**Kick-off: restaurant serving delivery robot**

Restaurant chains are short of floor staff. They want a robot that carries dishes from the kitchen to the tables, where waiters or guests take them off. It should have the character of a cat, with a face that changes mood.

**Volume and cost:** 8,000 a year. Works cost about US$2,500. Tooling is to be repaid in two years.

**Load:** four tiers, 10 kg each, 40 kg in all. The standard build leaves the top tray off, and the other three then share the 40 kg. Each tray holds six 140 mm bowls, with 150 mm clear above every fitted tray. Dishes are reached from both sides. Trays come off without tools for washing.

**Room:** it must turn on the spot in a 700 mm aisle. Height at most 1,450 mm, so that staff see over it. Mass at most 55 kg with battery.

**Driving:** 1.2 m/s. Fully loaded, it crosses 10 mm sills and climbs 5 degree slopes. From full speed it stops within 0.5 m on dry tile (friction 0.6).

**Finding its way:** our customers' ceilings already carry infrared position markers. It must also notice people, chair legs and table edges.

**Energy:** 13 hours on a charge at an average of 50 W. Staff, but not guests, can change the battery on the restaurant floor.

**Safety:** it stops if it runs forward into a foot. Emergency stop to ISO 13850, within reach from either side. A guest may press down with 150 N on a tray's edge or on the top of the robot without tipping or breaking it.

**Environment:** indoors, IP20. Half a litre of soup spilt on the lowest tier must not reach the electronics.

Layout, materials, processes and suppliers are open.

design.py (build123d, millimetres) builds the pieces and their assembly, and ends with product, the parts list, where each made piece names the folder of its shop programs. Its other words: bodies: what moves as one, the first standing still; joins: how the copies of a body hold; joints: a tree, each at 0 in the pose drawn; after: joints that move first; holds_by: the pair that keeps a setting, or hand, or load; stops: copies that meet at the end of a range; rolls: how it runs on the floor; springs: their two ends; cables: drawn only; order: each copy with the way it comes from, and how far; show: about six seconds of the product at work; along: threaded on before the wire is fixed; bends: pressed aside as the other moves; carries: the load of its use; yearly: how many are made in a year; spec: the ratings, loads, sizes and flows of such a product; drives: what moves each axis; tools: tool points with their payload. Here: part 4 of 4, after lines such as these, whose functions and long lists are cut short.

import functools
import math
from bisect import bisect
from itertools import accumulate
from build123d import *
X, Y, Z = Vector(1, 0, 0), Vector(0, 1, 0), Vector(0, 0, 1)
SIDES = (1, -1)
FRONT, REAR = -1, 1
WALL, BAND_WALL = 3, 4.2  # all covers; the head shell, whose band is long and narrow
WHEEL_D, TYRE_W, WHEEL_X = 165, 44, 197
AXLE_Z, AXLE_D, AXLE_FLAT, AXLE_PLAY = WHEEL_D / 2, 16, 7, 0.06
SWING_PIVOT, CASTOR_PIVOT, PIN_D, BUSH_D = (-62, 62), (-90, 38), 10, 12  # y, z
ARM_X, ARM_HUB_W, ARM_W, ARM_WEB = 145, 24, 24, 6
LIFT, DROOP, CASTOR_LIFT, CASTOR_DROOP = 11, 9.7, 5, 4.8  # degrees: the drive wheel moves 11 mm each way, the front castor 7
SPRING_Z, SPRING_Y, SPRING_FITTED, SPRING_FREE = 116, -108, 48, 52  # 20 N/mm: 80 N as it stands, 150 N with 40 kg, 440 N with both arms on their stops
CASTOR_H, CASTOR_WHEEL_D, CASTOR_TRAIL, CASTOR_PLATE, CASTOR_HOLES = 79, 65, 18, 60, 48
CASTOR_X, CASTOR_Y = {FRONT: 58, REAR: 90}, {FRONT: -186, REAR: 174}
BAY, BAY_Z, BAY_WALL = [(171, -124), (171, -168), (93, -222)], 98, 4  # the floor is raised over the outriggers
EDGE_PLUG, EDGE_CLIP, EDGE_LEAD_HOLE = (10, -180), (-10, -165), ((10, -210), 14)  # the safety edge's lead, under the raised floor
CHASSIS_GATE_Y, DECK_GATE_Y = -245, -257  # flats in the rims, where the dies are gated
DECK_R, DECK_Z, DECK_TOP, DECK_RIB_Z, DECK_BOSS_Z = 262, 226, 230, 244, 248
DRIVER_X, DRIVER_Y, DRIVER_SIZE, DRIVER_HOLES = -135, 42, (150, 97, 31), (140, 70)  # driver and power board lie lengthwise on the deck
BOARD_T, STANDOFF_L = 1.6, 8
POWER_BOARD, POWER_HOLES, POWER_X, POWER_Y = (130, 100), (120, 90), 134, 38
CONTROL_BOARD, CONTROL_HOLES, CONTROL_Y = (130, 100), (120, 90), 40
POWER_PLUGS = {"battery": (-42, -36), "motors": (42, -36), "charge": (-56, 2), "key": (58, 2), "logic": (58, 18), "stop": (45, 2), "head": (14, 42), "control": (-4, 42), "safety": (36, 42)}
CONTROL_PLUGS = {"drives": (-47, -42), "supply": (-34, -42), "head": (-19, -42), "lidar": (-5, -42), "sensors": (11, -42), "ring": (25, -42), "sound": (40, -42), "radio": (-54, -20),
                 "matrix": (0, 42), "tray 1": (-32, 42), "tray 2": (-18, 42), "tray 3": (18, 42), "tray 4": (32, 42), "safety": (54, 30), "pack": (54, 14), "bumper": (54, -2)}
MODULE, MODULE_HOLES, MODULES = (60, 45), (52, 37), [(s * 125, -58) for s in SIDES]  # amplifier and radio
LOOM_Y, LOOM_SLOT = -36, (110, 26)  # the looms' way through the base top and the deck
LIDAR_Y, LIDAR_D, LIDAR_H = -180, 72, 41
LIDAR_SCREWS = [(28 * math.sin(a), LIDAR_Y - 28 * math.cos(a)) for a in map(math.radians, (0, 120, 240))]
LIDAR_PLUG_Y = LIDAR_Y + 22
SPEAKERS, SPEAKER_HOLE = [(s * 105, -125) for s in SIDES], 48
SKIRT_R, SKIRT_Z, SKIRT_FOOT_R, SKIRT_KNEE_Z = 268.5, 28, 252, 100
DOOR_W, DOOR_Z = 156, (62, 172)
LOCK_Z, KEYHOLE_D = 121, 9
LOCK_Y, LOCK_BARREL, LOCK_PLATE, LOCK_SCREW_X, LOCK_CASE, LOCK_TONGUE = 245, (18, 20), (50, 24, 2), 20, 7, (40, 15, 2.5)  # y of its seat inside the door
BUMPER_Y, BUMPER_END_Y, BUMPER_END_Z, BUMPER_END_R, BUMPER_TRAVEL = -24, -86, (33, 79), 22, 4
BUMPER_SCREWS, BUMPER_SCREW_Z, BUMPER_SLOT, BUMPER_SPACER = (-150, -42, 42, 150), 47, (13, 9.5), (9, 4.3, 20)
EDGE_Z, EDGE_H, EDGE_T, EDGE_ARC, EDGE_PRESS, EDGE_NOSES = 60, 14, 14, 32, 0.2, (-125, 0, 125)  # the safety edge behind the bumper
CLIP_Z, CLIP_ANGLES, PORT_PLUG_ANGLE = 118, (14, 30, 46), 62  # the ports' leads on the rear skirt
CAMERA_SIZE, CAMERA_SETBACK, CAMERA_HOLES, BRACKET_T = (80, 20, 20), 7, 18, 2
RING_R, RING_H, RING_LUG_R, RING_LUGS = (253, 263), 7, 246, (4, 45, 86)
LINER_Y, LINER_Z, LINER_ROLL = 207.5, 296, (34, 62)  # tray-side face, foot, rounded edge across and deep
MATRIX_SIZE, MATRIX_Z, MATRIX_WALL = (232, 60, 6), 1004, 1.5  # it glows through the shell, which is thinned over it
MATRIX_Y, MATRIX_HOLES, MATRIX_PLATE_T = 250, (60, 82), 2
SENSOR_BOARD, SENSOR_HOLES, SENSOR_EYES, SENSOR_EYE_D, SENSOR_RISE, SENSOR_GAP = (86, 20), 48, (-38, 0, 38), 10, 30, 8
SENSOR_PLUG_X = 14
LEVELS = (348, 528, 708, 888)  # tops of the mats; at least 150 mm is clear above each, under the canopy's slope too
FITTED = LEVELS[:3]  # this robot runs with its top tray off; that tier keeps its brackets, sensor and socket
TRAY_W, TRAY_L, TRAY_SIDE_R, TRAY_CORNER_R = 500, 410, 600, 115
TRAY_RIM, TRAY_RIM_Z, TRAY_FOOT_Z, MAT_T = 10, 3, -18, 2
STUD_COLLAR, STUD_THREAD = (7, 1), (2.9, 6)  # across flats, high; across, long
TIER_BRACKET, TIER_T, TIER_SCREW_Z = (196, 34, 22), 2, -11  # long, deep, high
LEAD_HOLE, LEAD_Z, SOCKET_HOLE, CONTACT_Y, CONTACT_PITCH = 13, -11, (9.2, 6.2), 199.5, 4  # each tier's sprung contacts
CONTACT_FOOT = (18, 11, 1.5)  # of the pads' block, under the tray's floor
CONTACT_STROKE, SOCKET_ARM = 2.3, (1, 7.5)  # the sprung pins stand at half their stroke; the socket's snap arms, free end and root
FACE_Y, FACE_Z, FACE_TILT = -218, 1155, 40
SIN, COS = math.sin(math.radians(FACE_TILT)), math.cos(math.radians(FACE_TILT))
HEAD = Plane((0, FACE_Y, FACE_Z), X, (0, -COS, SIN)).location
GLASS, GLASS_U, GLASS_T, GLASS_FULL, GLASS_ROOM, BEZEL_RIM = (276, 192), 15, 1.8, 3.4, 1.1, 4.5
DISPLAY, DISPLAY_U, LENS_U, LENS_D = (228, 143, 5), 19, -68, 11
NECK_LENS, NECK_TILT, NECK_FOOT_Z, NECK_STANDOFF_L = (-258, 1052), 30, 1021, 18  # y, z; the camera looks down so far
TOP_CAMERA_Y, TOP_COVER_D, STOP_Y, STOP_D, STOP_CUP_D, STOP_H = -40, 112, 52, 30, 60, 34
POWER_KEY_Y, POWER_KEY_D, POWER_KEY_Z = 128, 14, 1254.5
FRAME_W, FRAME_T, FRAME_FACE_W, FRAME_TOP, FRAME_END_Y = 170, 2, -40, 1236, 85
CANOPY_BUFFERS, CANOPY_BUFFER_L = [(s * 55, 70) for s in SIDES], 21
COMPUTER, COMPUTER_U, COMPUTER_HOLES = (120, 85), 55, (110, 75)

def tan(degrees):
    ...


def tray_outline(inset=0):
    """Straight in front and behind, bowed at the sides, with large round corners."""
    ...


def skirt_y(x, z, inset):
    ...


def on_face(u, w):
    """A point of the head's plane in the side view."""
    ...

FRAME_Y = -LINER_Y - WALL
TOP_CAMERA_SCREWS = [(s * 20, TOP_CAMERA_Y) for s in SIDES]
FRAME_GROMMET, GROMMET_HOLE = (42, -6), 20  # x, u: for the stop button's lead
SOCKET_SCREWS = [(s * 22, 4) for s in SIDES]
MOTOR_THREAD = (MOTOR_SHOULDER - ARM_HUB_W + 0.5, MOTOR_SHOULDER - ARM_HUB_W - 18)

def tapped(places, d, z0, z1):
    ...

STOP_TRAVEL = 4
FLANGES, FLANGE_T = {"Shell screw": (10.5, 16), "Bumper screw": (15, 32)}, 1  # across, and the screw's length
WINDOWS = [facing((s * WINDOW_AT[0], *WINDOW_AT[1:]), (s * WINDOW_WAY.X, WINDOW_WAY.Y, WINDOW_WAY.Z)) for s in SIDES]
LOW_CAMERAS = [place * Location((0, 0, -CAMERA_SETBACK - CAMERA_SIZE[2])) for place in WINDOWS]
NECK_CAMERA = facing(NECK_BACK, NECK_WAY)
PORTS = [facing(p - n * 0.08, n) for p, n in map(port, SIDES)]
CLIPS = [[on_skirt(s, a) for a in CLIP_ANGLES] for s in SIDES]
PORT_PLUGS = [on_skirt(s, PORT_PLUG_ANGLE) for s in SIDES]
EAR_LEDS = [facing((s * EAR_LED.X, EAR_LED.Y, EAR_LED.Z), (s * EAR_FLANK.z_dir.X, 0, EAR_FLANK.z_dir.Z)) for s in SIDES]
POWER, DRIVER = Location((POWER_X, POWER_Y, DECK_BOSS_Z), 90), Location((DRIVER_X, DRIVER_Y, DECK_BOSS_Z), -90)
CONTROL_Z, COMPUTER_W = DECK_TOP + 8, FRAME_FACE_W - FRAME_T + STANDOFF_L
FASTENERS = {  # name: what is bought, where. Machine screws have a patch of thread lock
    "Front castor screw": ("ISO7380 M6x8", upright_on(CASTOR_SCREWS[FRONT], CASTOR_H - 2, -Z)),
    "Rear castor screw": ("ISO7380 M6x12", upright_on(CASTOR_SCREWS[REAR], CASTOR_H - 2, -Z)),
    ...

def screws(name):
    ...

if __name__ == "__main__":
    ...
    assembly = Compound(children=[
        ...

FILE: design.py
        *screws("Tub screw"),  # Tub screw
        *screws("Sensor screw"),  # Sensor screw
        *screws("Liner screw"),  # Liner screw
        *screws("Tier screw"),  # Tier screw
        *screws("Carrier screw"),  # Carrier screw
        *screws("Frame screw"),  # Frame screw
        *screws("Neck bracket screw"),  # Neck bracket screw
        *screws("Ceiling camera screw"),  # Ceiling camera screw
        *screws("Cap screw"),  # Cap screw
        *screws("Bezel screw"),  # Bezel screw
        *screws("Canopy screw"),  # Canopy screw
        *screws("Wing screw"),  # Wing screw
    ])


# ---------------------------------------------------------------- the product

WHITE, PAINTED, BLACK, GREY, GLOSS, MILKY = "#f1f0ec plastic", "#f1f0ec paint", "#1b1c1e plastic", "#777a7e paint", "#08080a plastic", "#dfe9f2 plastic"
MADE = {  # name: material, finish
    "Chassis": ("aluminium A380", "aluminium"), "Deck": ("aluminium A380", "black paint"), "Swing arm": ("aluminium A380", "aluminium"), "Castor arm": ("aluminium A380", "aluminium"),
    "Outrigger": ("mild steel S235", "zinc steel"), "Post": ("aluminium 6061-T6", "aluminium"), "Front upright": ("aluminium 6063-T6", "aluminium"), "Rear upright": ("aluminium 6063-T6", "aluminium"),
    "Pivot pin": ("stainless steel 303", "stainless steel"), "Spring": ("spring steel", "blackened steel"), "Bump stop": ("rubber NR", "black rubber"), "Drop stop": ("rubber NR", "black rubber"),
    "Battery hood": ("galvanised steel DX51D", "zinc steel"), "Camera bracket": ("galvanised steel DX51D", "zinc steel"), "Neck bracket": ("galvanised steel DX51D", "zinc steel"),
    "Column brace": ("galvanised steel DX51D", "zinc steel"), "Head frame": ("mild steel S235", "zinc steel"), "Head rib": ("mild steel S235", "zinc steel"), "Tray bracket": ("structural steel S355", "black paint"), "Tray carrier": ("aluminium A380", "black paint"),
    "Post sleeve": ("aluminium 6063-T6", "aluminium"), "Canopy buffer": ("rubber NR", "black rubber"), "Power board": ("FR4", "green"), "Control board": ("FR4", "green"), "Tray sensor": ("FR4", "green"),
    "Front skirt": ("ABS", WHITE), "Rear skirt": ("ABS", WHITE), "Bumper": ("ABS", WHITE), "Battery door": ("ABS", WHITE), "Base top": ("ABS", GREY),
    "Front shell": ("ABS", PAINTED), "Rear shell": ("ABS", PAINTED), "Head shell": ("ABS", WHITE),
    "Front liner": ("ABS", BLACK), "Rear liner": ("ABS", BLACK), "Canopy liner": ("ABS", BLACK), "Tub": ("ABS", BLACK), "Head cap": ("ABS", "#26282b plastic"), "Face bezel": ("ABS", "#34363a plastic"),
    "Tray": ("ABS", BLACK), "Tray mat": ("silicone", "#2a2c30 rubber"), "Tray light": ("PC", MILKY), "Ring light": ("PC", MILKY), "Left ear light": ("PC", "#a9d4f5 plastic"), "Right ear light": ("PC", "#a9d4f5 plastic"),
    "Neck surround": ("PC", GLOSS), "Top cover": ("PC", GLOSS), "Camera window": ("acrylic", "clear"), "Sensor pane": ("acrylic", "clear"), "Sensor baffle": ("rubber NR", "black rubber"),
}
MOTOR = "brushless hub motor 6.5 inch 24 V 150 W, 5 N m rated, 13 N m peak, with 4096-count encoder and solid tyre"
CASTOR = f"swivel castor, top plate 60 x 60, {CASTOR_WHEEL_D} x 20 rubber, {CASTOR_H} high, 50 kg"
DOOR_LOCK = "cupboard lock with turning tongue 40, plate 50 x 24, barrel 18 x 20, quarter turn, key comes out when locked"
SCREEN = "10.1 inch touch display 12 V 4 W, bonded to its cover glass"
EMERGENCY = "emergency stop button 16 mm, short body with shroud and locating pin, 30 mm head, twist release, 2 NC"


def panel_thread(z0, z1, male=True):
    return [{"male": male, "d": 16, "pitch": 1, "from": [0, 0, z0], "to": [0, 0, z1]}]


BOUGHT = {  # name: what, material, finish, grams, threads
    "Motor stator": (MOTOR, "steel", "steel", 1150, [{"male": True, "d": 12, "pitch": 1.75, "from": [0, 0, MOTOR_THREAD[1]], "to": [0, 0, MOTOR_THREAD[0]]}]),
    "Motor winding": (MOTOR, "copper", "copper", 200), "Motor encoder": (MOTOR, "FR4", "green", 15),
    "Hub bearing inner ring": (MOTOR, "steel", "steel", 13), "Hub bearing outer ring": (MOTOR, "steel", "steel", 26),
    "Motor rotor": (MOTOR, "steel", "black paint", 950), "Motor cover": (MOTOR, "aluminium", "black paint", 150), "Tyre": (MOTOR, "rubber", "black rubber", 410),
    **{f"{end} castor {part}": (CASTOR, *row) for end in ("Front", "Rear") for part, *row in (("plate", "zinc steel", "zinc steel", 86), ("fork", "zinc steel", "zinc steel", 98), ("wheel", "rubber", "grey", 52))},
    "Rod washer": ("large or penny washer ISO7093 M8, 24 x 2, zinc steel", "mild steel", "zinc steel", 6.2),
    "Lock body": (DOOR_LOCK, "zinc", "nickel", 46), "Lock tongue": (DOOR_LOCK, "mild steel", "zinc steel", 30),
    "Pivot bush": ("flanged plain bush 10 x 12 x 10, flange 18, plastic", "filled pa6 with solid lubricant", "dark grey plastic", 0.7),
    "Battery": ("lithium-ion battery pack 25.2 V 28 Ah, 7S8P, with protection board, thermistor and handle", "ABS", BLACK, 4500),
    "Battery socket": ("keyed blade socket for the battery pack, 6 poles, 30 A", "pa6", BLACK, 35, tapped([(x, 0) for x, y in SOCKET_SCREWS], 3, 0, -7)),
    "Motor driver": ("two-channel hub servo driver 24 V, 15 A a channel, 30 A peak, CAN, with a quick-stop input and a separate logic supply", "aluminium", "black paint", 430),
    "Lidar": ("360 degree lidar 12 V 2 W, 25 m", "PC", GLOSS, 190, tapped([(x, y - LIDAR_Y) for x, y in LIDAR_SCREWS], 3, 0, -8)),
    "Depth camera": ("stereo depth camera USB 5 V 2 W", "aluminium", "black paint", 70, tapped([(s * CAMERA_HOLES / 2, 0) for s in SIDES], 3, 0, 7)),
    "Ceiling camera": ("infrared marker camera USB 5 V 1.5 W", "aluminium", "black paint", 40, tapped([(x, 0) for x, y in TOP_CAMERA_SCREWS], 3, 0, 7)),
    "Face camera": ("camera module USB 5 V 0.5 W", "PC", "#3a3c40 plastic", 3), "Speaker": ("speaker 57 mm 4 ohm 20 W", "steel", "black paint", 150),
    "Cover glass": (SCREEN, "glass", GLOSS, 205), "Display": (SCREEN, "steel", "steel", 330),
    "Computer": ("single-board computer 12 V 10 W with Wi-Fi, heat sink and fan", "FR4", "green", 190),
    "Amplifier": ("class-D amplifier module 12 V, 2 x 20 W peak, 2 W on average", "FR4", "green", 45), "Radio module": ("long-range radio module 5 V 0.5 W with antenna", "FR4", "green", 25),
    "Tray socket": (f"snap-in block with two sprung, gold-plated pins, 2 A, {CONTACT_STROKE} mm stroke", "pa6", BLACK, 1), "Tray contact": ("block with two gold-plated pads for sprung pins, 2 A", "pa6", BLACK, 0.8),
    "Tray stud": ("ball stud 6.2 for a 5 mm grommet, tapping thread 2.9 x 6", "stainless steel", "stainless steel", 2, [{"male": True, "d": STUD_THREAD[0], "pitch": -1.1, "from": [0, 0, 0], "to": [0, 0, STUD_THREAD[1]]}]),
    "Tray grommet": ("rubber grommet for an 8 mm hole, 8 x 5, 1.5 mm panel", "rubber", "black rubber", 0.5), "Power key": ("lit touch key 14 mm, sealed, 5 V 0.1 W", "PC", "#34363a plastic", 2),
    "Safety edge": ("pressure-sensitive safety edge, hollow EPDM 14 x 14, 300 long, self-adhesive, closing contact with 8.2 kohm end resistor", "rubber EPDM", "black rubber", 45),
    "Tub seal": ("self-adhesive closed-cell EPDM foam strip 14 x 3, 226 long", "foam", "black rubber", 1.4), "Lead clip": ("self-adhesive cable clip for 4 mm", "pa6", "white plastic", 0.3),
    "Line plug": ("latching in-line plug pair in a self-adhesive holder, 4 poles, 9 A, keyed by its fitted poles", "pa6", BLACK, 3),
    "Bumper spacer": ("round spacer 9 x 4.3 x 20, nylon", "pa6", "white plastic", 1.1),
    "Tier spacer": ("round spacer 12 x 6.4 x 3, zinc steel", "mild steel", "zinc steel", 1.9),
    "Warning label": ("self-adhesive label 70 x 40, warning that the robot tips if it is pushed", "PVC", "#f2c11e plastic", 1.1),
    **{name: (f"tapping screw 4.2 x {l} with a {d:g} mm flange", "zinc steel", "zinc steel", round(0.6 + l / 11 + d * d / 200, 1), [{"male": True, "d": 4.2, "pitch": -1.4, "from": [0, 0, 0], "to": [0, 0, -l]}]) for name, (d, l) in FLANGES.items()},
    "Forehead foil": ("self-adhesive copper foil touch electrode 70 x 30", "copper", "copper", 1),
    "LED matrix": ("curved LED matrix 64 x 16, 240 x 60, with light grid and its own controller, clocked serial input, 5 V 3 W", "PC", BLACK, 130), "Ear module": ("RGB LED module with touch electrode 5 V 0.3 W", "FR4", "white", 0.15),
    "Tray LED strip": ("side-bending LED strip 3 mm, 12 V 1 W", "PVC", "#4fb8ff plastic", 3), "Ring LED strip": ("side-bending LED strip 4 mm, 12 V 4 W", "PVC", "#4fb8ff plastic", 15),
    "Stop switch": (EMERGENCY, "pa6", BLACK, 24, panel_thread(-9, 0)), "Stop button": (EMERGENCY, "pa6", "#d0201a plastic", 8),
    "Key switch": ("key switch 16 mm with locating rib, 30 V 3 A", "brass", "#c9772e paint", 25, panel_thread(-12, 0)), "Charging socket": ("keyed charging socket 16 mm, 4 poles in two pairs, 30 V 7 A a pole", "brass", "nickel", 15, panel_thread(-12, 0)),
    "Panel nut": ("panel nut M16 x 1", "brass", "nickel", 3, panel_thread(0, 3, False)),
    "Grommet": ("rubber grommet for a 20 mm hole, 20 x 15, 2 mm panel", "rubber", "black rubber", 2), "Edge guard": ("rubber edge guard for a 4 mm edge, 250 long", "rubber EPDM", "black rubber", 6),
}
STANDARD = {"Pivot clip": "DIN6799 8", "Rod nut": "ISO7040 M8", "Axle washer": "ISO7089 M12", "Axle nut": "ISO7040 M12", "Standoff": "STANDOFF M3x8", "Clinch nut": "CLINCH M4", "Tier nut": "CLINCH M5",
            "Camera standoff": f"STANDOFF M3x{NECK_STANDOFF_L}",
            **{name: bought for name, (bought, places) in FASTENERS.items() if name not in FLANGES}}


def copies(name, first=1, last=None):
    return [f"{name}-{k}" for k in range(first, (last or len(FASTENERS[name][1])) + 1)]


def nth(name, k, each):
    """The k-th set of so many copies."""
    return copies(name, (k - 1) * each + 1, k * each)


def put(what, way=None, travel=30, path=None):
    step = {"put": [what] if isinstance(what, str) else what}
    return {**step, "path": path} if path else {**step, "from": list(way), "travel": travel} if way is not None else step


def drive_in(name, first=1, last=None, deep=0):
    """Screws go in along their own axes: one step for each direction."""
    ways = {}
    for k, copy in enumerate(copies(name, first, last), first - 1):
        ways.setdefault(tuple(round(v, 4) for v in Plane(FASTENERS[name][1][k]).z_dir), []).append(copy)
    return [put(names, way, float(FASTENERS[name][0].split("x")[1]) + 6 + deep) for way, names in ways.items()]


def group(name, steps, way=None, travel=30, path=None):
    return [{"group": name, "steps": steps}, put("@" + name, way, travel, path)]


OUT = Plane(HEAD).z_dir
HANDS = list(enumerate(zip(("left", "right"), SIDES), 1))
ENDS = {FRONT: "Front", REAR: "Rear"}
CASTOR_UNITS = [(f"{ENDS[e].lower()} {hand} castor", e, k, s * CASTOR_X[e], f"{hand} castor arm" if e == FRONT else "frame") for e in ENDS for k, (hand, s) in HANDS]  # name, end, copy, x, what carries it
FIXED_PARTS = {k: [f"Motor stator-{k}", f"Motor encoder-{k}", *nth("Motor winding", k, 2), *nth("Hub bearing inner ring", k, 2)] for k in (1, 2)}
TURNING_PARTS = {k: [f"Motor rotor-{k}", f"Motor cover-{k}", f"Tyre-{k}", *nth("Hub bearing outer ring", k, 2)] for k in (1, 2)}


def castor(end, k):
    return [f"{ENDS[end]} castor {part}-{k}" for part in ("plate", "fork", "wheel")]


def bogie(k, hand, s):
    """The wheel goes on last, and comes off alone."""
    bushes = lambda j: [put(f"Pivot bush-{2 * j - 1}", X, 15), put(f"Pivot bush-{2 * j}", -X, 15)]
    pin = lambda j: [put(f"Pivot pin-{j}", X * s, 130), put(f"Pivot clip-{j}", -Z, 60)]
    outrigger = [put(f"Outrigger-{k}"), put(castor(FRONT, k), -Z, 50), *drive_in("Front castor screw", 4 * k - 3, 4 * k)]
    leading = [put(f"Castor arm-{k}"), *bushes(2 * k), *group(f"{hand} outrigger", outrigger, Z, 80), *drive_in("Outrigger screw", 4 * k - 3, 4 * k)]
    inward = [[-22 * s, 0, 0], [0, 0, -80]]
    return [*group(f"{hand} castor arm", leading, -Z, 140), *pin(2 * k), *group(f"{hand} swing arm", [put(f"Swing arm-{k}"), *bushes(2 * k - 1)], -Z, 140), *pin(2 * k - 1),
            *group(f"{hand} spring", [put(f"Bump stop-{k}"), put(f"Spring-{k}", Y, 70)], Z, 60), put(f"Drop stop-{k}", Z, 40), put(f"Rod washer-{k}", Z, 40),
            *drive_in("Guide rod", k, k), put(f"Rod nut-{k}", -Y, 40),
            put(FIXED_PARTS[k] + TURNING_PARTS[k], X * s, 140), put(f"Axle washer-{k}", path=inward), put(f"Axle nut-{k}", path=inward), *drive_in("Axle set screw", k, k)]


def camera(bracket, k, way):
    steps = [put(bracket), put(f"Depth camera-{k}", Plane((*LOW_CAMERAS, NECK_CAMERA)[k - 1]).z_dir), *drive_in("Camera screw", 2 * k - 1, 2 * k)]
    return group(f"camera {k}", steps, way, 70)


def bracket(j):
    steps = [put(f"Tray bracket-{j}"), put(nth("Tier nut", j, 2), -Z, 10), *([] if j % 2 else [put(f"Tray socket-{j // 2}", -Y, 15)])]
    way = Y if j % 2 else -Y
    return [put(nth("Tier spacer", j, 2), way, 15), *group(f"bracket {j}", steps, way, 40), *drive_in("Tier screw", 2 * j - 1, 2 * j)]


def tier(k):
    """The carrier stays screwed to its brackets. The tray comes off with its lights, with no tool and no plug: it is pulled up out of the grommets."""
    steps = [*bracket(2 * k - 1), *bracket(2 * k)]
    if k > len(FITTED):
        return steps
    lights = [step for j in (2 * k - 1, 2 * k) for step in group(f"tray light {j}", [put(f"Tray light-{j}"), put(f"Tray LED strip-{j}", Z, 15)], -Z, 20)]
    carrier, aside = [put(f"Tray carrier-{k}"), put(nth("Tray grommet", k, 4), Z, 20)], [[0, 0, 30], [560, 0, 0]]
    tray = [put(f"Tray-{k}"), *lights, put(f"Tray contact-{k}", -Z, 20), put(nth("Tray stud", k, 4), -Z, 20)]
    return [*steps, *group(f"carrier {k}", carrier, path=aside), *drive_in("Carrier screw", 4 * k - 3, 4 * k, deep=10), *group(f"tray {k}", tray, path=aside), put(f"Tray mat-{k}", path=aside)]


def sensor(k, way, travel):
    return group(f"sensor {k}", [put(f"Tray sensor-{k}"), put(f"Sensor baffle-{k}", Y, 15)], way, travel)


def skirt_side(k, name):
    """A port of the rear skirt, with the clips and the plug of its lead."""
    out, clips = Plane(PORTS[k - 1]).z_dir, zip(nth("Lead clip", k, len(CLIP_ANGLES)), CLIPS[k - 1])
    return [put(name, out), put(f"Panel nut-{k}", -out), *(put(copy, Plane(place).z_dir, 15) for copy, place in (*clips, (f"Line plug-{k}", PORT_PLUGS[k - 1])))]


def ear(k, hand, s):
    return group(f"{hand} ear", [put(f"{hand.title()} ear light-1"), put(f"Ear module-{k}", X * -s, 10)], X * s, 30)


ORDER = [
    put("Chassis-1"), *(put(castor(REAR, k), -Z, 50) for k in (1, 2)), *drive_in("Rear castor screw"), put([*copies("Drop stop", 3, 4), "Line plug-3", "Lead clip-7"], -Z, 80),
    *(step for k, (hand, s) in HANDS for step in bogie(k, hand, s)),
    *camera("Camera bracket-1", 1, Z), *camera("Camera bracket-2", 2, Z), *drive_in("Bracket screw"),
    *group("hood", [put("Battery hood-1"), put("Battery socket-1", -Z, 90), *drive_in("Socket screw")], Z, 100), *drive_in("Hood screw"),
    put(copies("Post", 1, 4), Z, 110), *drive_in("Post screw", 1, 4), put(copies("Post sleeve", 1, 2), Z, 170),
    *group("base top", [put("Base top-1"), *(put(f"Camera window-{k}", -Plane(WINDOWS[k - 1]).z_dir, 10) for k in (1, 2))], Z, 150),
    *group("deck", [put("Deck-1"), put("Edge guard-1", Z, 12), put([*copies("Front upright", 1, 2), *copies("Rear upright", 1, 2)], Z), *drive_in("Upright screw"),
                    put(copies("Column brace", 1, 2), -Y), put(copies("Column brace", 3, 4), Y), *drive_in("Brace screw"),
                    *group("ring", [put("Ring LED strip-1"), put(copies("Ring light", 1, 4), -Z, 12)], -Z, 20), *drive_in("Ring screw"), put("Lidar-1", -Z), *drive_in("Lidar screw")], Z, 60),
    *drive_in("Post screw", 5, 8), *drive_in("Housing screw"),
    *group("front skirt", [put("Front skirt-1"), put("Safety edge-1", -Y, 80), put("Bumper-1", -Y, 220), put(copies("Bumper spacer", 1, 4), Y, 30), *drive_in("Bumper screw")], -Y, 300),
    *group("rear skirt", [put("Rear skirt-1"), *skirt_side(1, "Key switch-1"), *skirt_side(2, "Charging socket-1")], Y, 300),
    *drive_in("Skirt screw"),
    put("Front shell-1", -Y, 300), *group("rear shell", [put("Rear shell-1"), put("LED matrix-1", -Y, 50), *drive_in("Matrix screw")], Y, 300), *drive_in("Shell screw", deep=40), *drive_in("Shell tab screw"),
    *group("front liner", [put("Front liner-1"), put(copies("Sensor pane", 1, 12), -Y, 60), *(step for k in (1, 2, 3, 4) for step in sensor(k, -Y, 60)), *drive_in("Sensor screw")],
           path=[[0, 0, 30], [0, 120, 0], [450, 0, 0]]),
    put("Rear liner-1", path=[[0, 0, 30], [0, -120, 0], [450, 0, 0]]), *drive_in("Liner screw", deep=20), put("Warning label-1", -Y, 20),
    # The bay under the tub: all of it is changed from above, with only the lowest tier and the tub off
    put(["Motor driver-1", "Power board-1", "Control board-1", "Amplifier-1", "Radio module-1", *copies("Speaker", 1, 2)], Z, 100),
    *drive_in("Driver screw"), *drive_in("Power board screw"), *drive_in("Board screw", 1, 4), *drive_in("Module screw"), *drive_in("Speaker screw"),
    *group("tub", [put("Tub-1"), put("Tub seal-1", Y, 10), put("Tub seal-2", -Y, 10)], path=[[0, 0, 62], [560, 0, 0]]), *drive_in("Tub screw", deep=70), *tier(1), *tier(2), *tier(3),
    *group("head frame", [put("Head frame-1"), put(copies("Head rib", 1, 2), -OUT), put(copies("Standoff", 1, 4), -OUT, 12), put(copies("Clinch nut", 1, 2), OUT, 10),
                          put("Grommet-1", OUT, 10), put(copies("Canopy buffer", 1, 2), Z), put("Computer-1", OUT), *drive_in("Board screw", 5, 8),
                          put(copies("Camera standoff", 1, 2), Y, 22),
                          *camera("Neck bracket-1", 3, -Y), *drive_in("Neck bracket screw"), put("Ceiling camera-1", Z), *drive_in("Ceiling camera screw"),
                          put(["Stop switch-1", "Stop button-1"], Z), put("Panel nut-3", -Z)], Z, 160),
    *drive_in("Frame screw", deep=90),
    *group("head shell", [put("Head shell-1"), put("Neck surround-1", -Y)], path=[[0, -12, 0], list(OUT * 320)]),
    *group("cap", [put("Head cap-1"), *(step for k, (hand, s) in HANDS for step in ear(k, hand, s)), put(["Top cover-1", "Power key-1"], Z), put("Forehead foil-1", -OUT, 60)], path=[[0, -4, 32], list(OUT * 250)]), *drive_in("Cap screw"),
    *group("face", [put("Face bezel-1"), put(["Cover glass-1", "Display-1"], OUT), put("Face camera-1", -OUT, 50)], OUT, 150), *drive_in("Bezel screw", deep=60),
    put("Canopy liner-1", path=[[0, 30, 0], [0, 0, -45], [420, 0, 0]]),
    *drive_in("Canopy screw", deep=45), *drive_in("Wing screw", deep=60), *tier(4),
    put("Battery-1", Y, 270), {"group": "door", "steps": [put("Battery door-1"), put(["Lock body-1", "Lock tongue-1"], -Y, 50), *drive_in("Lock screw")]},
    {**put("@door", path=[[0, 0, -8], [0, 60, 0]]), "turn": {"at": [0, SKIRT_R, DOOR_Z[1]], "axis": [1, 0, 0], "angle": 15}},  # with the key turned open
]

PAYLOAD = 13.4  # kg: the robot's 40 kg on the three trays that are fitted; with four, each is rated 10


def lead(d, *points, finish="black rubber", end="frame"):
    """A cable along straight runs, each corner rounded to four diameters where the runs allow."""
    points = [Vector(p) for p in points]
    runs = [b - a for a, b in zip(points, points[1:])]
    through = [(points[0], runs[0])]
    for k, (corner, a, b) in enumerate(zip(points[1:], runs, runs[1:])):
        back = min(4 * d * tan(a.get_angle(b) / 2), a.length * (0.49 if k else 0.95), b.length * (0.49 if k < len(runs) - 2 else 0.95))
        through += [(corner - a.normalized() * back, a), (corner + b.normalized() * back, b)]
    through.append((points[-1], runs[-1]))
    rows = [["frame", [round(v, 1) for v in point], [round(v, 3) for v in way.normalized()]] for point, way in through]
    for row in rows[-2:]:
        row[0] = end
    return {"d": d, "finish": finish, "through": rows}


def from_power(plug, z, high=7):
    """Out of a plug of the power board, and up to the height z."""
    x, y, _ = (POWER * Location(POWER_PLUGS[plug])).position
    return [(x, y, DECK_BOSS_Z + BOARD_T + high), (x, y, z)]


def from_driver(y, z):
    return [(DRIVER_X + 29, y, DECK_BOSS_Z + DRIVER_SIZE[2]), (DRIVER_X + 29, y, z)]


def from_control(plug, z, dx=0):
    x, y = CONTROL_PLUGS[plug]
    return [(x + dx, CONTROL_Y + y, CONTROL_Z + BOARD_T + 6), (x + dx, CONTROL_Y + y, z)]


def face_point(x, u, w):
    return (x, *on_face(u, w))


SOCKET_W, SOCKET_U = COMPUTER_W + 5.3, [COMPUTER_U + s * COMPUTER[1] / 2 for s in (-1, 1)]
LOOM_Z, COLUMN_Y, NECK_Y = 268, 232, -226  # the looms run level over the deck, up the columns, and behind the neck's camera
NECK_U = (NECK_Y - FACE_Y + SOCKET_W * COS) / SIN
MODULE_TOP = CONTROL_Z + 8

def up_front(x):
    """Up the front column into the head."""
    return [(x, -COLUMN_Y, LOOM_Z), (x, -COLUMN_Y, 900), (x, NECK_Y, 990), face_point(x, NECK_U, SOCKET_W)]


def into_computer(x, edge, run=10):
    return [face_point(x, SOCKET_U[edge] + (run if edge else -run), SOCKET_W), face_point(x, SOCKET_U[edge], SOCKET_W)]


def camera_lead(place, x):
    back = [(place * Location((math.copysign(26, x), 0, -depth))).position for depth in (0, 24)]
    return lead(4, *back, (x, -120, 135), (x, LOOM_Y, 135), (x, LOOM_Y, LOOM_Z), *up_front(x), into_computer(x, 0)[1])


def motor_lead(hand, s, y):
    """Down through the deck's slot, and in a slack bow into the axle's bore."""
    x = s * 46
    return lead(6, *from_driver(y, 301), (x, LOOM_Y - 5, 301), (x, LOOM_Y - 5, 180), (s * 90, -48, 140), (s * 90, 0, AXLE_Z), (s * (WHEEL_X + MOTOR_THREAD[1]), 0, AXLE_Z), end=f"{hand} arm")


def port_leads(k, d, length, x, z, plug, high):
    """From a port along the skirt's clips, clear of the wheel, to the plug beside the battery door; from there over the hood and up through the deck's slot at x."""
    s = SIDES[k]
    along = lambda place, a: (place * Location((s * a, 0, 4.4))).position
    inner, corner = ((PORTS[k] * Location((0, 0, -depth))).position for depth in (length, length + 13))
    clipped = [along(place, a) for place in CLIPS[k] for a in (10, -10)]
    back = [along(PORT_PLUGS[k], -13), along(PORT_PLUGS[k], -28), (s * 92, 212, 140), (s * 88, 190, 182), (s * 50, 150, 182)]
    return [lead(d, inner, corner, (corner.X, corner.Y, CLIP_Z), *clipped, along(PORT_PLUGS[k], 26), along(PORT_PLUGS[k], 13)),
            lead(d, *back, (x, LOOM_Y + 7, 182), (x, LOOM_Y + 7, z), *from_power(plug, z, high)[::-1])]


def light_lead(z, s):
    """From the tray's pads, between the tray's skirt and the carrier, and down into the light's channel."""
    corner = min(tray_outline().edges().filter_by(GeomType.CIRCLE), key=lambda arc: (arc.arc_center - (s * 130, 90, 0)).length).arc_center
    spot = lambda inset, a, depth: corner + Vector(s * math.cos(math.radians(a)), math.sin(math.radians(a))) * (TRAY_CORNER_R - inset) + Z * (z + depth)
    start = [(s * x, CONTACT_Y - 2, z + LEAD_Z + 3) for x in (CONTACT_FOOT[0] / 2, 100)]
    return lead(1.2, *start, *(spot(5, a, -8) for a in (90, 74, 58, 42)), spot(4.1, 26, -8), spot(4.1, 26, TRAY_FOOT_Z + 3))


def sensor_lead(k, z):
    """It climbs past the board and comes back: enough to plug it before the liner goes in."""
    mouth, x = z + SENSOR_RISE - SENSOR_BOARD[1] / 2, 7 * (k - 1)
    y, loop = -LINER_Y - WALL - SENSOR_GAP + 2, [(x, -COLUMN_Y, mouth + 110), (24, -226, mouth + 110), (24, -226, mouth - 30)]
    return lead(2.5, *from_control("sensors", 284, 2.6 * (k - 1)), (x, -120, 284), (x, -COLUMN_Y, 284), *loop, (-SENSOR_PLUG_X, y, mouth - 30), (-SENSOR_PLUG_X, y, mouth))


def socket_lead(k, x, z):
    """Its loop draws out through the liner, to be plugged before the bracket goes on."""
    level, y = 258 + 4 * (k > 1), COLUMN_Y + 4
    return lead(2, *from_control(f"tray {k}", level), (x, y, level), (x, y, z + 30), (0, y - 14, z + 30), (0, y - 14, z + LEAD_Z), (0, LINER_Y - TIER_T + 9, z + LEAD_Z))


def edge_leads():
    """From the safety edge under the chassis's rim, through a clip and in a loop to its plug, which is reached from below; from there up through the floor and the deck's slot."""
    (x, y), (cx, cy), ((hx, hy), _), z = EDGE_PLUG, EDGE_CLIP, EDGE_LEAD_HOLE, BAY_Z - 4.4
    return [lead(3, (0, skirt_y(0, EDGE_Z, 0), EDGE_Z), (0, -234, EDGE_Z), (0, -234, 80), (cx, -212, 80), (cx, cy - 20, z), (cx, cy + 28, z), (x, cy + 28, z), (x, y + 13, z)),
            lead(3, (x, y - 13, z), (hx, hy, z), (hx, hy, 113), (8, LOOM_Y + 6, 113), (8, LOOM_Y + 6, 272), (33, 0, 272), *from_control("bumper", 272)[::-1])]


def face_leads():
    """The display's ribbon is folded, and the camera's lead looped, behind the display: both are plugged with the face held 150 mm off."""
    x, (near, far), back = 13, (5, -58), -GLASS_T - DISPLAY[2]
    folds = [(near, back), (near, -11), (far, -11), (far, -17), (near, -17), (near, -23), (far, -23), (far, SOCKET_W), (SOCKET_U[0], SOCKET_W)]
    loop = [(-9, LENS_U, -GLASS_T - 4.1), (-9, LENS_U, -14), (-9, near, -14), (-22, near, -14), (-22, far, -14), (-9, far, SOCKET_W), (-9, SOCKET_U[0], SOCKET_W)]
    return [lead(0.4, *(face_point(x, u, w) for u, w in folds), finish="orange plastic"), lead(1.5, *(face_point(*point) for point in loop))]


def ear_lead(place, s):
    back = [(place * Location((0, 0, -depth))).position for depth in (1.6, 14)]
    return lead(1.5, *back, face_point(s * 90, 146, SOCKET_W), face_point(s * 30, 146, SOCKET_W), into_computer(s * 30, 1)[1])


RED, BLUE = "red rubber", "blue rubber"
# Rails
#   25.2 V, 25 A fuse: battery pack, by its blade socket and a 2.5 mm2 pair, to the power board. The charging socket joins it through a 10 A fuse and a 30 A diode on poured copper.
#   25.2 V motor rail, 20 A peak: from the 30 A relay to the two-channel driver. It is first charged through 22 ohm, by way of the key, the stop contact and a MOSFET that a charger shuts off.
#   25.2 V logic rail, 0.35 A resettable fuse: from the key to the driver's own logic input, which feeds no bridge.
#   12 V 5 A: step-down converter on the power board, behind a 5 A fuse, which the key switch starts; computer, display, lidar, amplifier, tray and ring lights; 3.6 A in all.
#   5 V 3 A: second converter, on the control board; its controller (3.3 V by a regulator), the tray sensors (3.3 V by a fuse and a regulator of their own), LED matrix, radio.
#   The computer feeds its cameras and ear modules by USB.
# Drivers and inputs
#   Hub motors, their Hall sensors and encoders: one channel of the driver each, 15 A, 30 A peak, by a cable through the axle's bore. There is no friction brake; the driver brakes.
#   Driver: CAN and its quick-stop line from the control board. Stop button: two pairs down the front column to the power board. One contact opens the quick-stop line, which the
#   controller reads too: the driver brakes under power, at 2 m/s2 on a dry floor, and then shorts the windings. The other breaks the precharge at once and drops the relay
#   1.5 s later, with no software: nothing then feeds the bridges.
#   The controller reads the motor rail, and closes the relay only when that is charged, the charger is out and the stop has been reset on the screen. The computer stays on.
#   Control board: lidar, safety edge, the pack's thermistor, three tray sensors (38 kHz bursts), four tray sockets and the ring (a MOSFET and a resettable fuse each),
#   matrix, radio, amplifier with both speakers; CAN and sound from the computer.
#   Computer, with its fan: display, three depth cameras, ceiling and face cameras, ear modules, forehead foil, power key, the top tier's sensor.
# Each lead is a sheath with all its cores, out and back, and ends in a keyed plug; cores, the boards' plugs and the ties on the column braces are not drawn
CABLES = [
    lead(6, (14, SOCKET_SCREWS[0][1] - 9, 150), (14, LOOM_Y + 6, 150), (36, LOOM_Y + 6, 196), (36, LOOM_Y + 6, 292), *from_power("battery", 292, 16)[::-1], finish=RED),
    lead(6, *from_power("motors", 301, 16), *from_driver(POWER_Y + POWER_PLUGS["motors"][0], 301)[::-1], finish=RED),
    lead(3, *from_power("logic", 296), *from_driver(POWER_Y + POWER_PLUGS["logic"][0], 296)[::-1], finish=RED),
    *(motor_lead(hand, s, y) for (k, (hand, s)), y in zip(HANDS, (12, -10))),
    lead(2.5, (-8, SOCKET_SCREWS[0][1] - 9, 150), (-8, LOOM_Y + 6, 150), (-8, LOOM_Y + 6, 276), (4, 4, 276), *from_control("pack", 276)[::-1]),
    *edge_leads(),
    lead(3.5, *from_power("safety", 270), *from_control("safety", 270)[::-1], finish="yellow rubber"),
    *port_leads(0, 3, 20, 27, 289, "key", 7), *port_leads(1, 4, 18, -36, 276, "charge", 11),
    lead(5, *from_power("control", 278, 11), (-12, 34, 278), *from_control("supply", 278)[::-1], finish=RED),
    lead(3.5, *from_control("drives", 292), *from_driver(DRIVER_Y, 292)[::-1], finish=BLUE),
    lead(5, *from_power("head", 282, 11), (72, -62, 282), (35, -130, LOOM_Z), *up_front(35), into_computer(35, 0)[1], finish=RED),
    lead(3, *from_power("stop", 286), (118, 10, 286), (84, -62, 286), (42, -150, LOOM_Z), *up_front(42), face_point(*FRAME_GROMMET, SOCKET_W), face_point(*FRAME_GROMMET, -53), face_point(42, 135, -53), (42, STOP_Y, 1223), (7, STOP_Y, 1223), finish="yellow rubber"),
    lead(4, *from_control("head", LOOM_Z), *up_front(-18), into_computer(-18, 0)[1], finish=BLUE),
    *(camera_lead(place, s * 27) for place, s in zip(LOW_CAMERAS, SIDES)),
    lead(3.5, (0, LIDAR_PLUG_Y, DECK_Z + 5), (0, LIDAR_PLUG_Y, 260), *from_control("lidar", 260)[::-1]),
    lead(2, *from_control("ring", 256), (8, -70, 256), (30, -130, 256), (30, DECK_GATE_Y - 1.4, 256), (30, DECK_GATE_Y - 1.4, DECK_Z - RING_H + 3.5)),
    lead(4, *from_control("sound", 266), (MODULES[0][0], MODULES[0][1] + 18.5, 266), (MODULES[0][0], MODULES[0][1] + 18.5, MODULE_TOP)),
    lead(3, *from_control("radio", 262), (-76, 0, 262), (-76, MODULES[1][1] + 18.5, 262), (MODULES[1][0], MODULES[1][1] + 18.5, 262), (MODULES[1][0], MODULES[1][1] + 18.5, MODULE_TOP)),
    *(lead(2.5, (MODULES[0][0] + 8 * s, MODULES[0][1] - 18.5, MODULE_TOP), (MODULES[0][0] + 8 * s, MODULES[0][1] - 18.5, 294), (x, y, 294), (x, y, DECK_TOP + 32)) for (x, y), s in zip(SPEAKERS, SIDES)),
    *(sensor_lead(k, z) for k, z in enumerate(LEVELS[:-1])),
    lead(4, *from_control("matrix", LOOM_Z), (-40, 150, LOOM_Z), (-40, 226, LOOM_Z), (-40, 226, MATRIX_Z - 60), (-20, 226, MATRIX_Z), (-20, MATRIX_Y, MATRIX_Z)),
    *(socket_lead(k, x, z) for k, (x, z) in enumerate(zip((-8, -18, 18, 32), LEVELS), 1)),
    *(light_lead(z, s) for z in FITTED for s in SIDES),
    lead(3.5, *((NECK_CAMERA * Location((0, up, 6))).position for up in (CAMERA_SIZE[1] / 2, 20)), face_point(0, -51, SOCKET_W), into_computer(0, 0)[1]),
    *face_leads(),
    lead(3, (0, TOP_CAMERA_Y - 15, FRAME_TOP + 5), face_point(0, 143, SOCKET_W), into_computer(0, 1)[1]),
    *(ear_lead(place, s) for place, s in zip(EAR_LEDS, SIDES)),
    lead(1, face_point(14, 140, -14.3), *into_computer(14, 1, 36)),
    lead(2.5, *((-SENSOR_PLUG_X, FRAME_Y - SENSOR_GAP + 2, LEVELS[-1] + z) for z in (SENSOR_RISE - SENSOR_BOARD[1] / 2, -10)), (-36, NECK_Y, LEVELS[-1] - 10), up_front(-36)[-1], into_computer(-36, 0)[1]),
    lead(1.5, (0, POWER_KEY_Y, POWER_KEY_Z - 8), (0, POWER_KEY_Y, 1240), (-38, 90, 1240), (-38, -60, 1242), face_point(-38, 143, SOCKET_W), into_computer(-38, 1)[1]),
]

product = {
    "name": "Restaurant serving robot",
    "yearly": 8000,
    "pieces": {
        **{name: {"folder": name.lower().replace(" ", "_"), "material": material, "finish": finish} for name, (material, finish) in MADE.items()},
        **{name: dict(zip(("bought", "material", "finish", "grams", "threads"), row)) for name, row in BOUGHT.items()},
        **{name: {"bought": bought} for name, bought in STANDARD.items()},
    },
    "bodies": {
        "frame": [],
        **{f"{hand} arm": [f"Swing arm-{k}", *nth("Pivot bush", 2 * k - 1, 2), *FIXED_PARTS[k], f"Axle washer-{k}", f"Axle nut-{k}", f"Axle set screw-{k}"] for k, (hand, s) in HANDS},
        **{f"{hand} castor arm": [*(f"{name}-{k}" for name in ("Castor arm", "Outrigger", "Front castor plate", "Guide rod", "Rod washer", "Rod nut", "Bump stop", "Drop stop")),
                                  *nth("Pivot bush", 2 * k, 2), *nth("Outrigger screw", k, 4), *nth("Front castor screw", k, 4)] for k, (hand, s) in HANDS},
        **{f"{hand} wheel": TURNING_PARTS[k] for k, (hand, s) in HANDS},
        **{f"{name} {part}": [f"{ENDS[e]} castor {part}-{k}"] for name, e, k, x, body in CASTOR_UNITS for part in ("fork", "wheel")},
        "bumper": ["Bumper-1", *copies("Bumper spacer", 1, 4), *copies("Bumper screw")],
        "stop button": ["Stop button-1"],
        "lock tongue": ["Lock tongue-1"],
    },
    "joins": [
        *([bush, f"{arm}-{k}", "press"] for k in (1, 2) for arm, j in (("Swing arm", 2 * k - 1), ("Castor arm", 2 * k)) for bush in nth("Pivot bush", j, 2)),
        *([f"Pivot clip-{k}", f"Pivot pin-{k}", "snap"] for k in range(1, 5)),
        *([f"Head rib-{k}", "Head frame-1", "weld"] for k in (1, 2)),  # MIG stitches on the outer side
        *([copy, "Head frame-1", "press"] for name, count in (("Standoff", 4), ("Camera standoff", 2), ("Clinch nut", 2)) for copy in copies(name, 1, count)),
        ["Grommet-1", "Head frame-1", "snap"], ["Edge guard-1", "Deck-1", "snap"],
        *([f"Canopy buffer-{k}", "Head frame-1", "glue"] for k in (1, 2)),
        *([f"Tier nut-{k}", f"Tray bracket-{(k + 1) // 2}", "press"] for k in range(1, 17)),
        *([f"Tray grommet-{k}", other, "snap"] for k in range(1, 13) for other in (f"Tray carrier-{(k + 3) // 4}", f"Tray stud-{k}")),
        *([f"Tray contact-{k}", f"Tray-{k}", "glue"] for k in range(1, 4)),
        *([f"Sensor pane-{k}", "Front liner-1", "glue"] for k in range(1, 13)),
        *([f"Tier spacer-{k}", "Front liner-1" if (k - 1) % 4 < 2 else "Rear liner-1", "press"] for k in range(1, 17)),
        ["Warning label-1", "Rear liner-1", "glue"],
        *([f"Sensor baffle-{k}", f"Tray sensor-{k}", "glue"] for k in range(1, 5)),
        ["Line plug-3", "Chassis-1", "glue"], ["Lead clip-7", "Chassis-1", "glue"], *([f"Drop stop-{k}", "Chassis-1", "press"] for k in (3, 4)),
        *([copy, "Rear skirt-1", "glue"] for copy in (*copies("Lead clip", 1, 6), *copies("Line plug", 1, 2))),
        *([f"Tub seal-{k}", "Tub-1", "glue"] for k in (1, 2)), ["Safety edge-1", "Front skirt-1", "glue"], ["Power key-1", "Head cap-1", "glue"],
        *([f"Tray mat-{k}", f"Tray-{k}", "rests"] for k in range(1, 4)),
        *([f"{stop} stop-{k}", f"Guide rod-{k}", "press"] for stop in ("Bump", "Drop") for k in (1, 2)),
        *([f"Tray light-{k}", other, "glue"] for k in range(1, 7) for other in (f"Tray-{(k + 1) // 2}", f"Tray LED strip-{k}")),
        *([f"Ring light-{k}", "Ring LED strip-1", "glue"] for k in range(1, 5)),
        *([f"Camera window-{k}", "Base top-1", "glue"] for k in (1, 2)),
        *([f"{hand.title()} ear light-1", other, "glue"] for k, (hand, s) in HANDS for other in ("Head cap-1", f"Ear module-{k}")),
        *([f"Tray socket-{k}", f"Tray bracket-{2 * k}", "snap"] for k in range(1, 5)),
        ["Forehead foil-1", "Head cap-1", "glue"], ["Top cover-1", "Head cap-1", "glue"], ["Neck surround-1", "Head shell-1", "glue"], ["Face camera-1", "Face bezel-1", "glue"],
        ["Cover glass-1", "Face bezel-1", "glue"],  # elastic polyurethane, in the bezel's channel
    ],
    "joints": [
        *({"name": f"{hand} suspension", "type": "hinge", "on": "frame", "moves": f"{hand} arm", "at": [s * ARM_X, *SWING_PIVOT], "axis": [1, 0, 0], "range": [-DROOP, LIFT],
           "after": {f"{hand} castor arm": CASTOR_LIFT}} for k, (hand, s) in HANDS),  # an arm drops all the way only while the other is up
        *({"name": f"{hand} castor arm", "type": "hinge", "on": "frame", "moves": f"{hand} castor arm", "at": [s * ARM_X, *CASTOR_PIVOT], "axis": [-1, 0, 0], "range": [-CASTOR_DROOP, CASTOR_LIFT],
           "after": {f"{hand} suspension": LIFT}} for k, (hand, s) in HANDS),
        *({"name": f"{hand} wheel", "type": "hinge", "on": f"{hand} arm", "moves": f"{hand} wheel", "at": [s * WHEEL_X, 0, AXLE_Z], "axis": [1, 0, 0]} for k, (hand, s) in HANDS),
        *({"name": f"{name} swivel", "type": "hinge", "on": body, "moves": f"{name} fork", "at": [x, CASTOR_Y[e], CASTOR_H], "axis": [0, 0, 1]} for name, e, k, x, body in CASTOR_UNITS),
        *({"name": f"{name} wheel", "type": "hinge", "on": f"{name} fork", "moves": f"{name} wheel", "at": [x, CASTOR_Y[e] + CASTOR_TRAIL, CASTOR_WHEEL_D / 2], "axis": [1, 0, 0]} for name, e, k, x, body in CASTOR_UNITS),
        {"name": "bumper", "type": "slide", "on": "frame", "moves": "bumper", "at": [0, -SKIRT_R, BUMPER_SCREW_Z], "axis": [0, 1, 0], "range": [0, BUMPER_TRAVEL]},
        {"name": "stop", "type": "slide", "on": "frame", "moves": "stop button", "at": [0, STOP_Y, FRAME_TOP], "axis": [0, 0, -1], "range": [0, STOP_TRAVEL], "holds_by": ["Stop switch-1", "Stop button-1"]},
        {"name": "door lock", "type": "hinge", "on": "frame", "moves": "lock tongue", "at": [0, LOCK_Y, LOCK_Z], "axis": [0, 1, 0], "range": [0, 90], "holds_by": ["Lock body-1", "Lock tongue-1"]},
    ],
    "stops": [*({"joint": f"{hand} {joint}", "at": angle, "between": pair} for k, (hand, s) in HANDS for joint, angle, pair in (
                  ("suspension", LIFT, [f"Swing arm-{k}", "Chassis-1"]), ("suspension", -DROOP, [f"Swing arm-{k}", f"Drop stop-{k}"]),
                  ("castor arm", CASTOR_LIFT, [f"Outrigger-{k}", "Chassis-1"]), ("castor arm", -CASTOR_DROOP, [f"Castor arm-{k}", "Chassis-1"]))),
              {"joint": "bumper", "at": 0, "between": ["Bumper screw-2", "Front skirt-1"]}, {"joint": "bumper", "at": BUMPER_TRAVEL, "between": ["Bumper-1", "Front skirt-1"]}],
    "bends": [["Safety edge-1", "Bumper-1"], *([f"Bump stop-{k}", f"Swing arm-{k}"] for k in (1, 2)), *([f"Drop stop-{k + 2}", f"Outrigger-{k}"] for k in (1, 2))],
    "springs": [{"copy": f"Spring-{k}", "from": [f"{hand} castor arm", [s * ARM_X, SPRING_Y, SPRING_Z]], "to": [f"{hand} arm", [s * ARM_X, SPRING_Y + SPRING_FITTED, SPRING_Z]]} for k, (hand, s) in HANDS],
    "drives": [{"joint": f"{hand} wheel", "by": [f"Motor stator-{k}", f"Motor rotor-{k}"], "rated": 5, "peak": 13, "speed": 835} for k, (hand, s) in HANDS],  # 1.2 m/s
    "tools": [{"on": f"Tray-{k}", "at": [0, 0, z], "payload_kg": PAYLOAD} for k, z in enumerate(FITTED, 1)],
    "rolls": {"along": [0, -1, 0], "wheels": [*([f"{hand} wheel", f"Tyre-{k}"] for k, (hand, s) in HANDS), *([f"{name} wheel", f"{ENDS[e]} castor wheel-{k}"] for name, e, k, x, body in CASTOR_UNITS)]},
    "carries": [{"on": [tray], "newtons": 10 * PAYLOAD} for tray in copies("Tray", 1, 3)],
    "cables": CABLES,
    "order": ORDER,
    "show": [
        {"light": True, "seconds": 0.5},
        {"move": {"roll": 900}, "seconds": 2},
        {"move": {"bumper": BUMPER_TRAVEL}, "seconds": 0.4},
        {"move": {"bumper": 0}, "seconds": 0.4},
        {"move": {f"{name} swivel": 180 for name, *place in CASTOR_UNITS}, "seconds": 0.7},
        {"move": {"roll": 0}, "seconds": 2},
        {"move": {"stop": STOP_TRAVEL}, "seconds": 0.3},
    ],
    "spec": {"size": [537, 565, 1290], "grams": 55000, "volts": 25.2, "watts": 50, "run_hours": 13, "ip": 20,
             "loads": [{"on": "Tray-3", "newtons": 150, "way": [0, 0, -1], "at": [TRAY_W / 2 - TRAY_RIM, 0, FITTED[2]]},  # a guest leans on a tray's edge, or on the canopy
                       {"on": "Head cap-1", "newtons": 150, "way": [0, 0, -1], "at": [*CANOPY_BUFFERS[0], FRAME_TOP + CANOPY_BUFFER_L]}]},
}
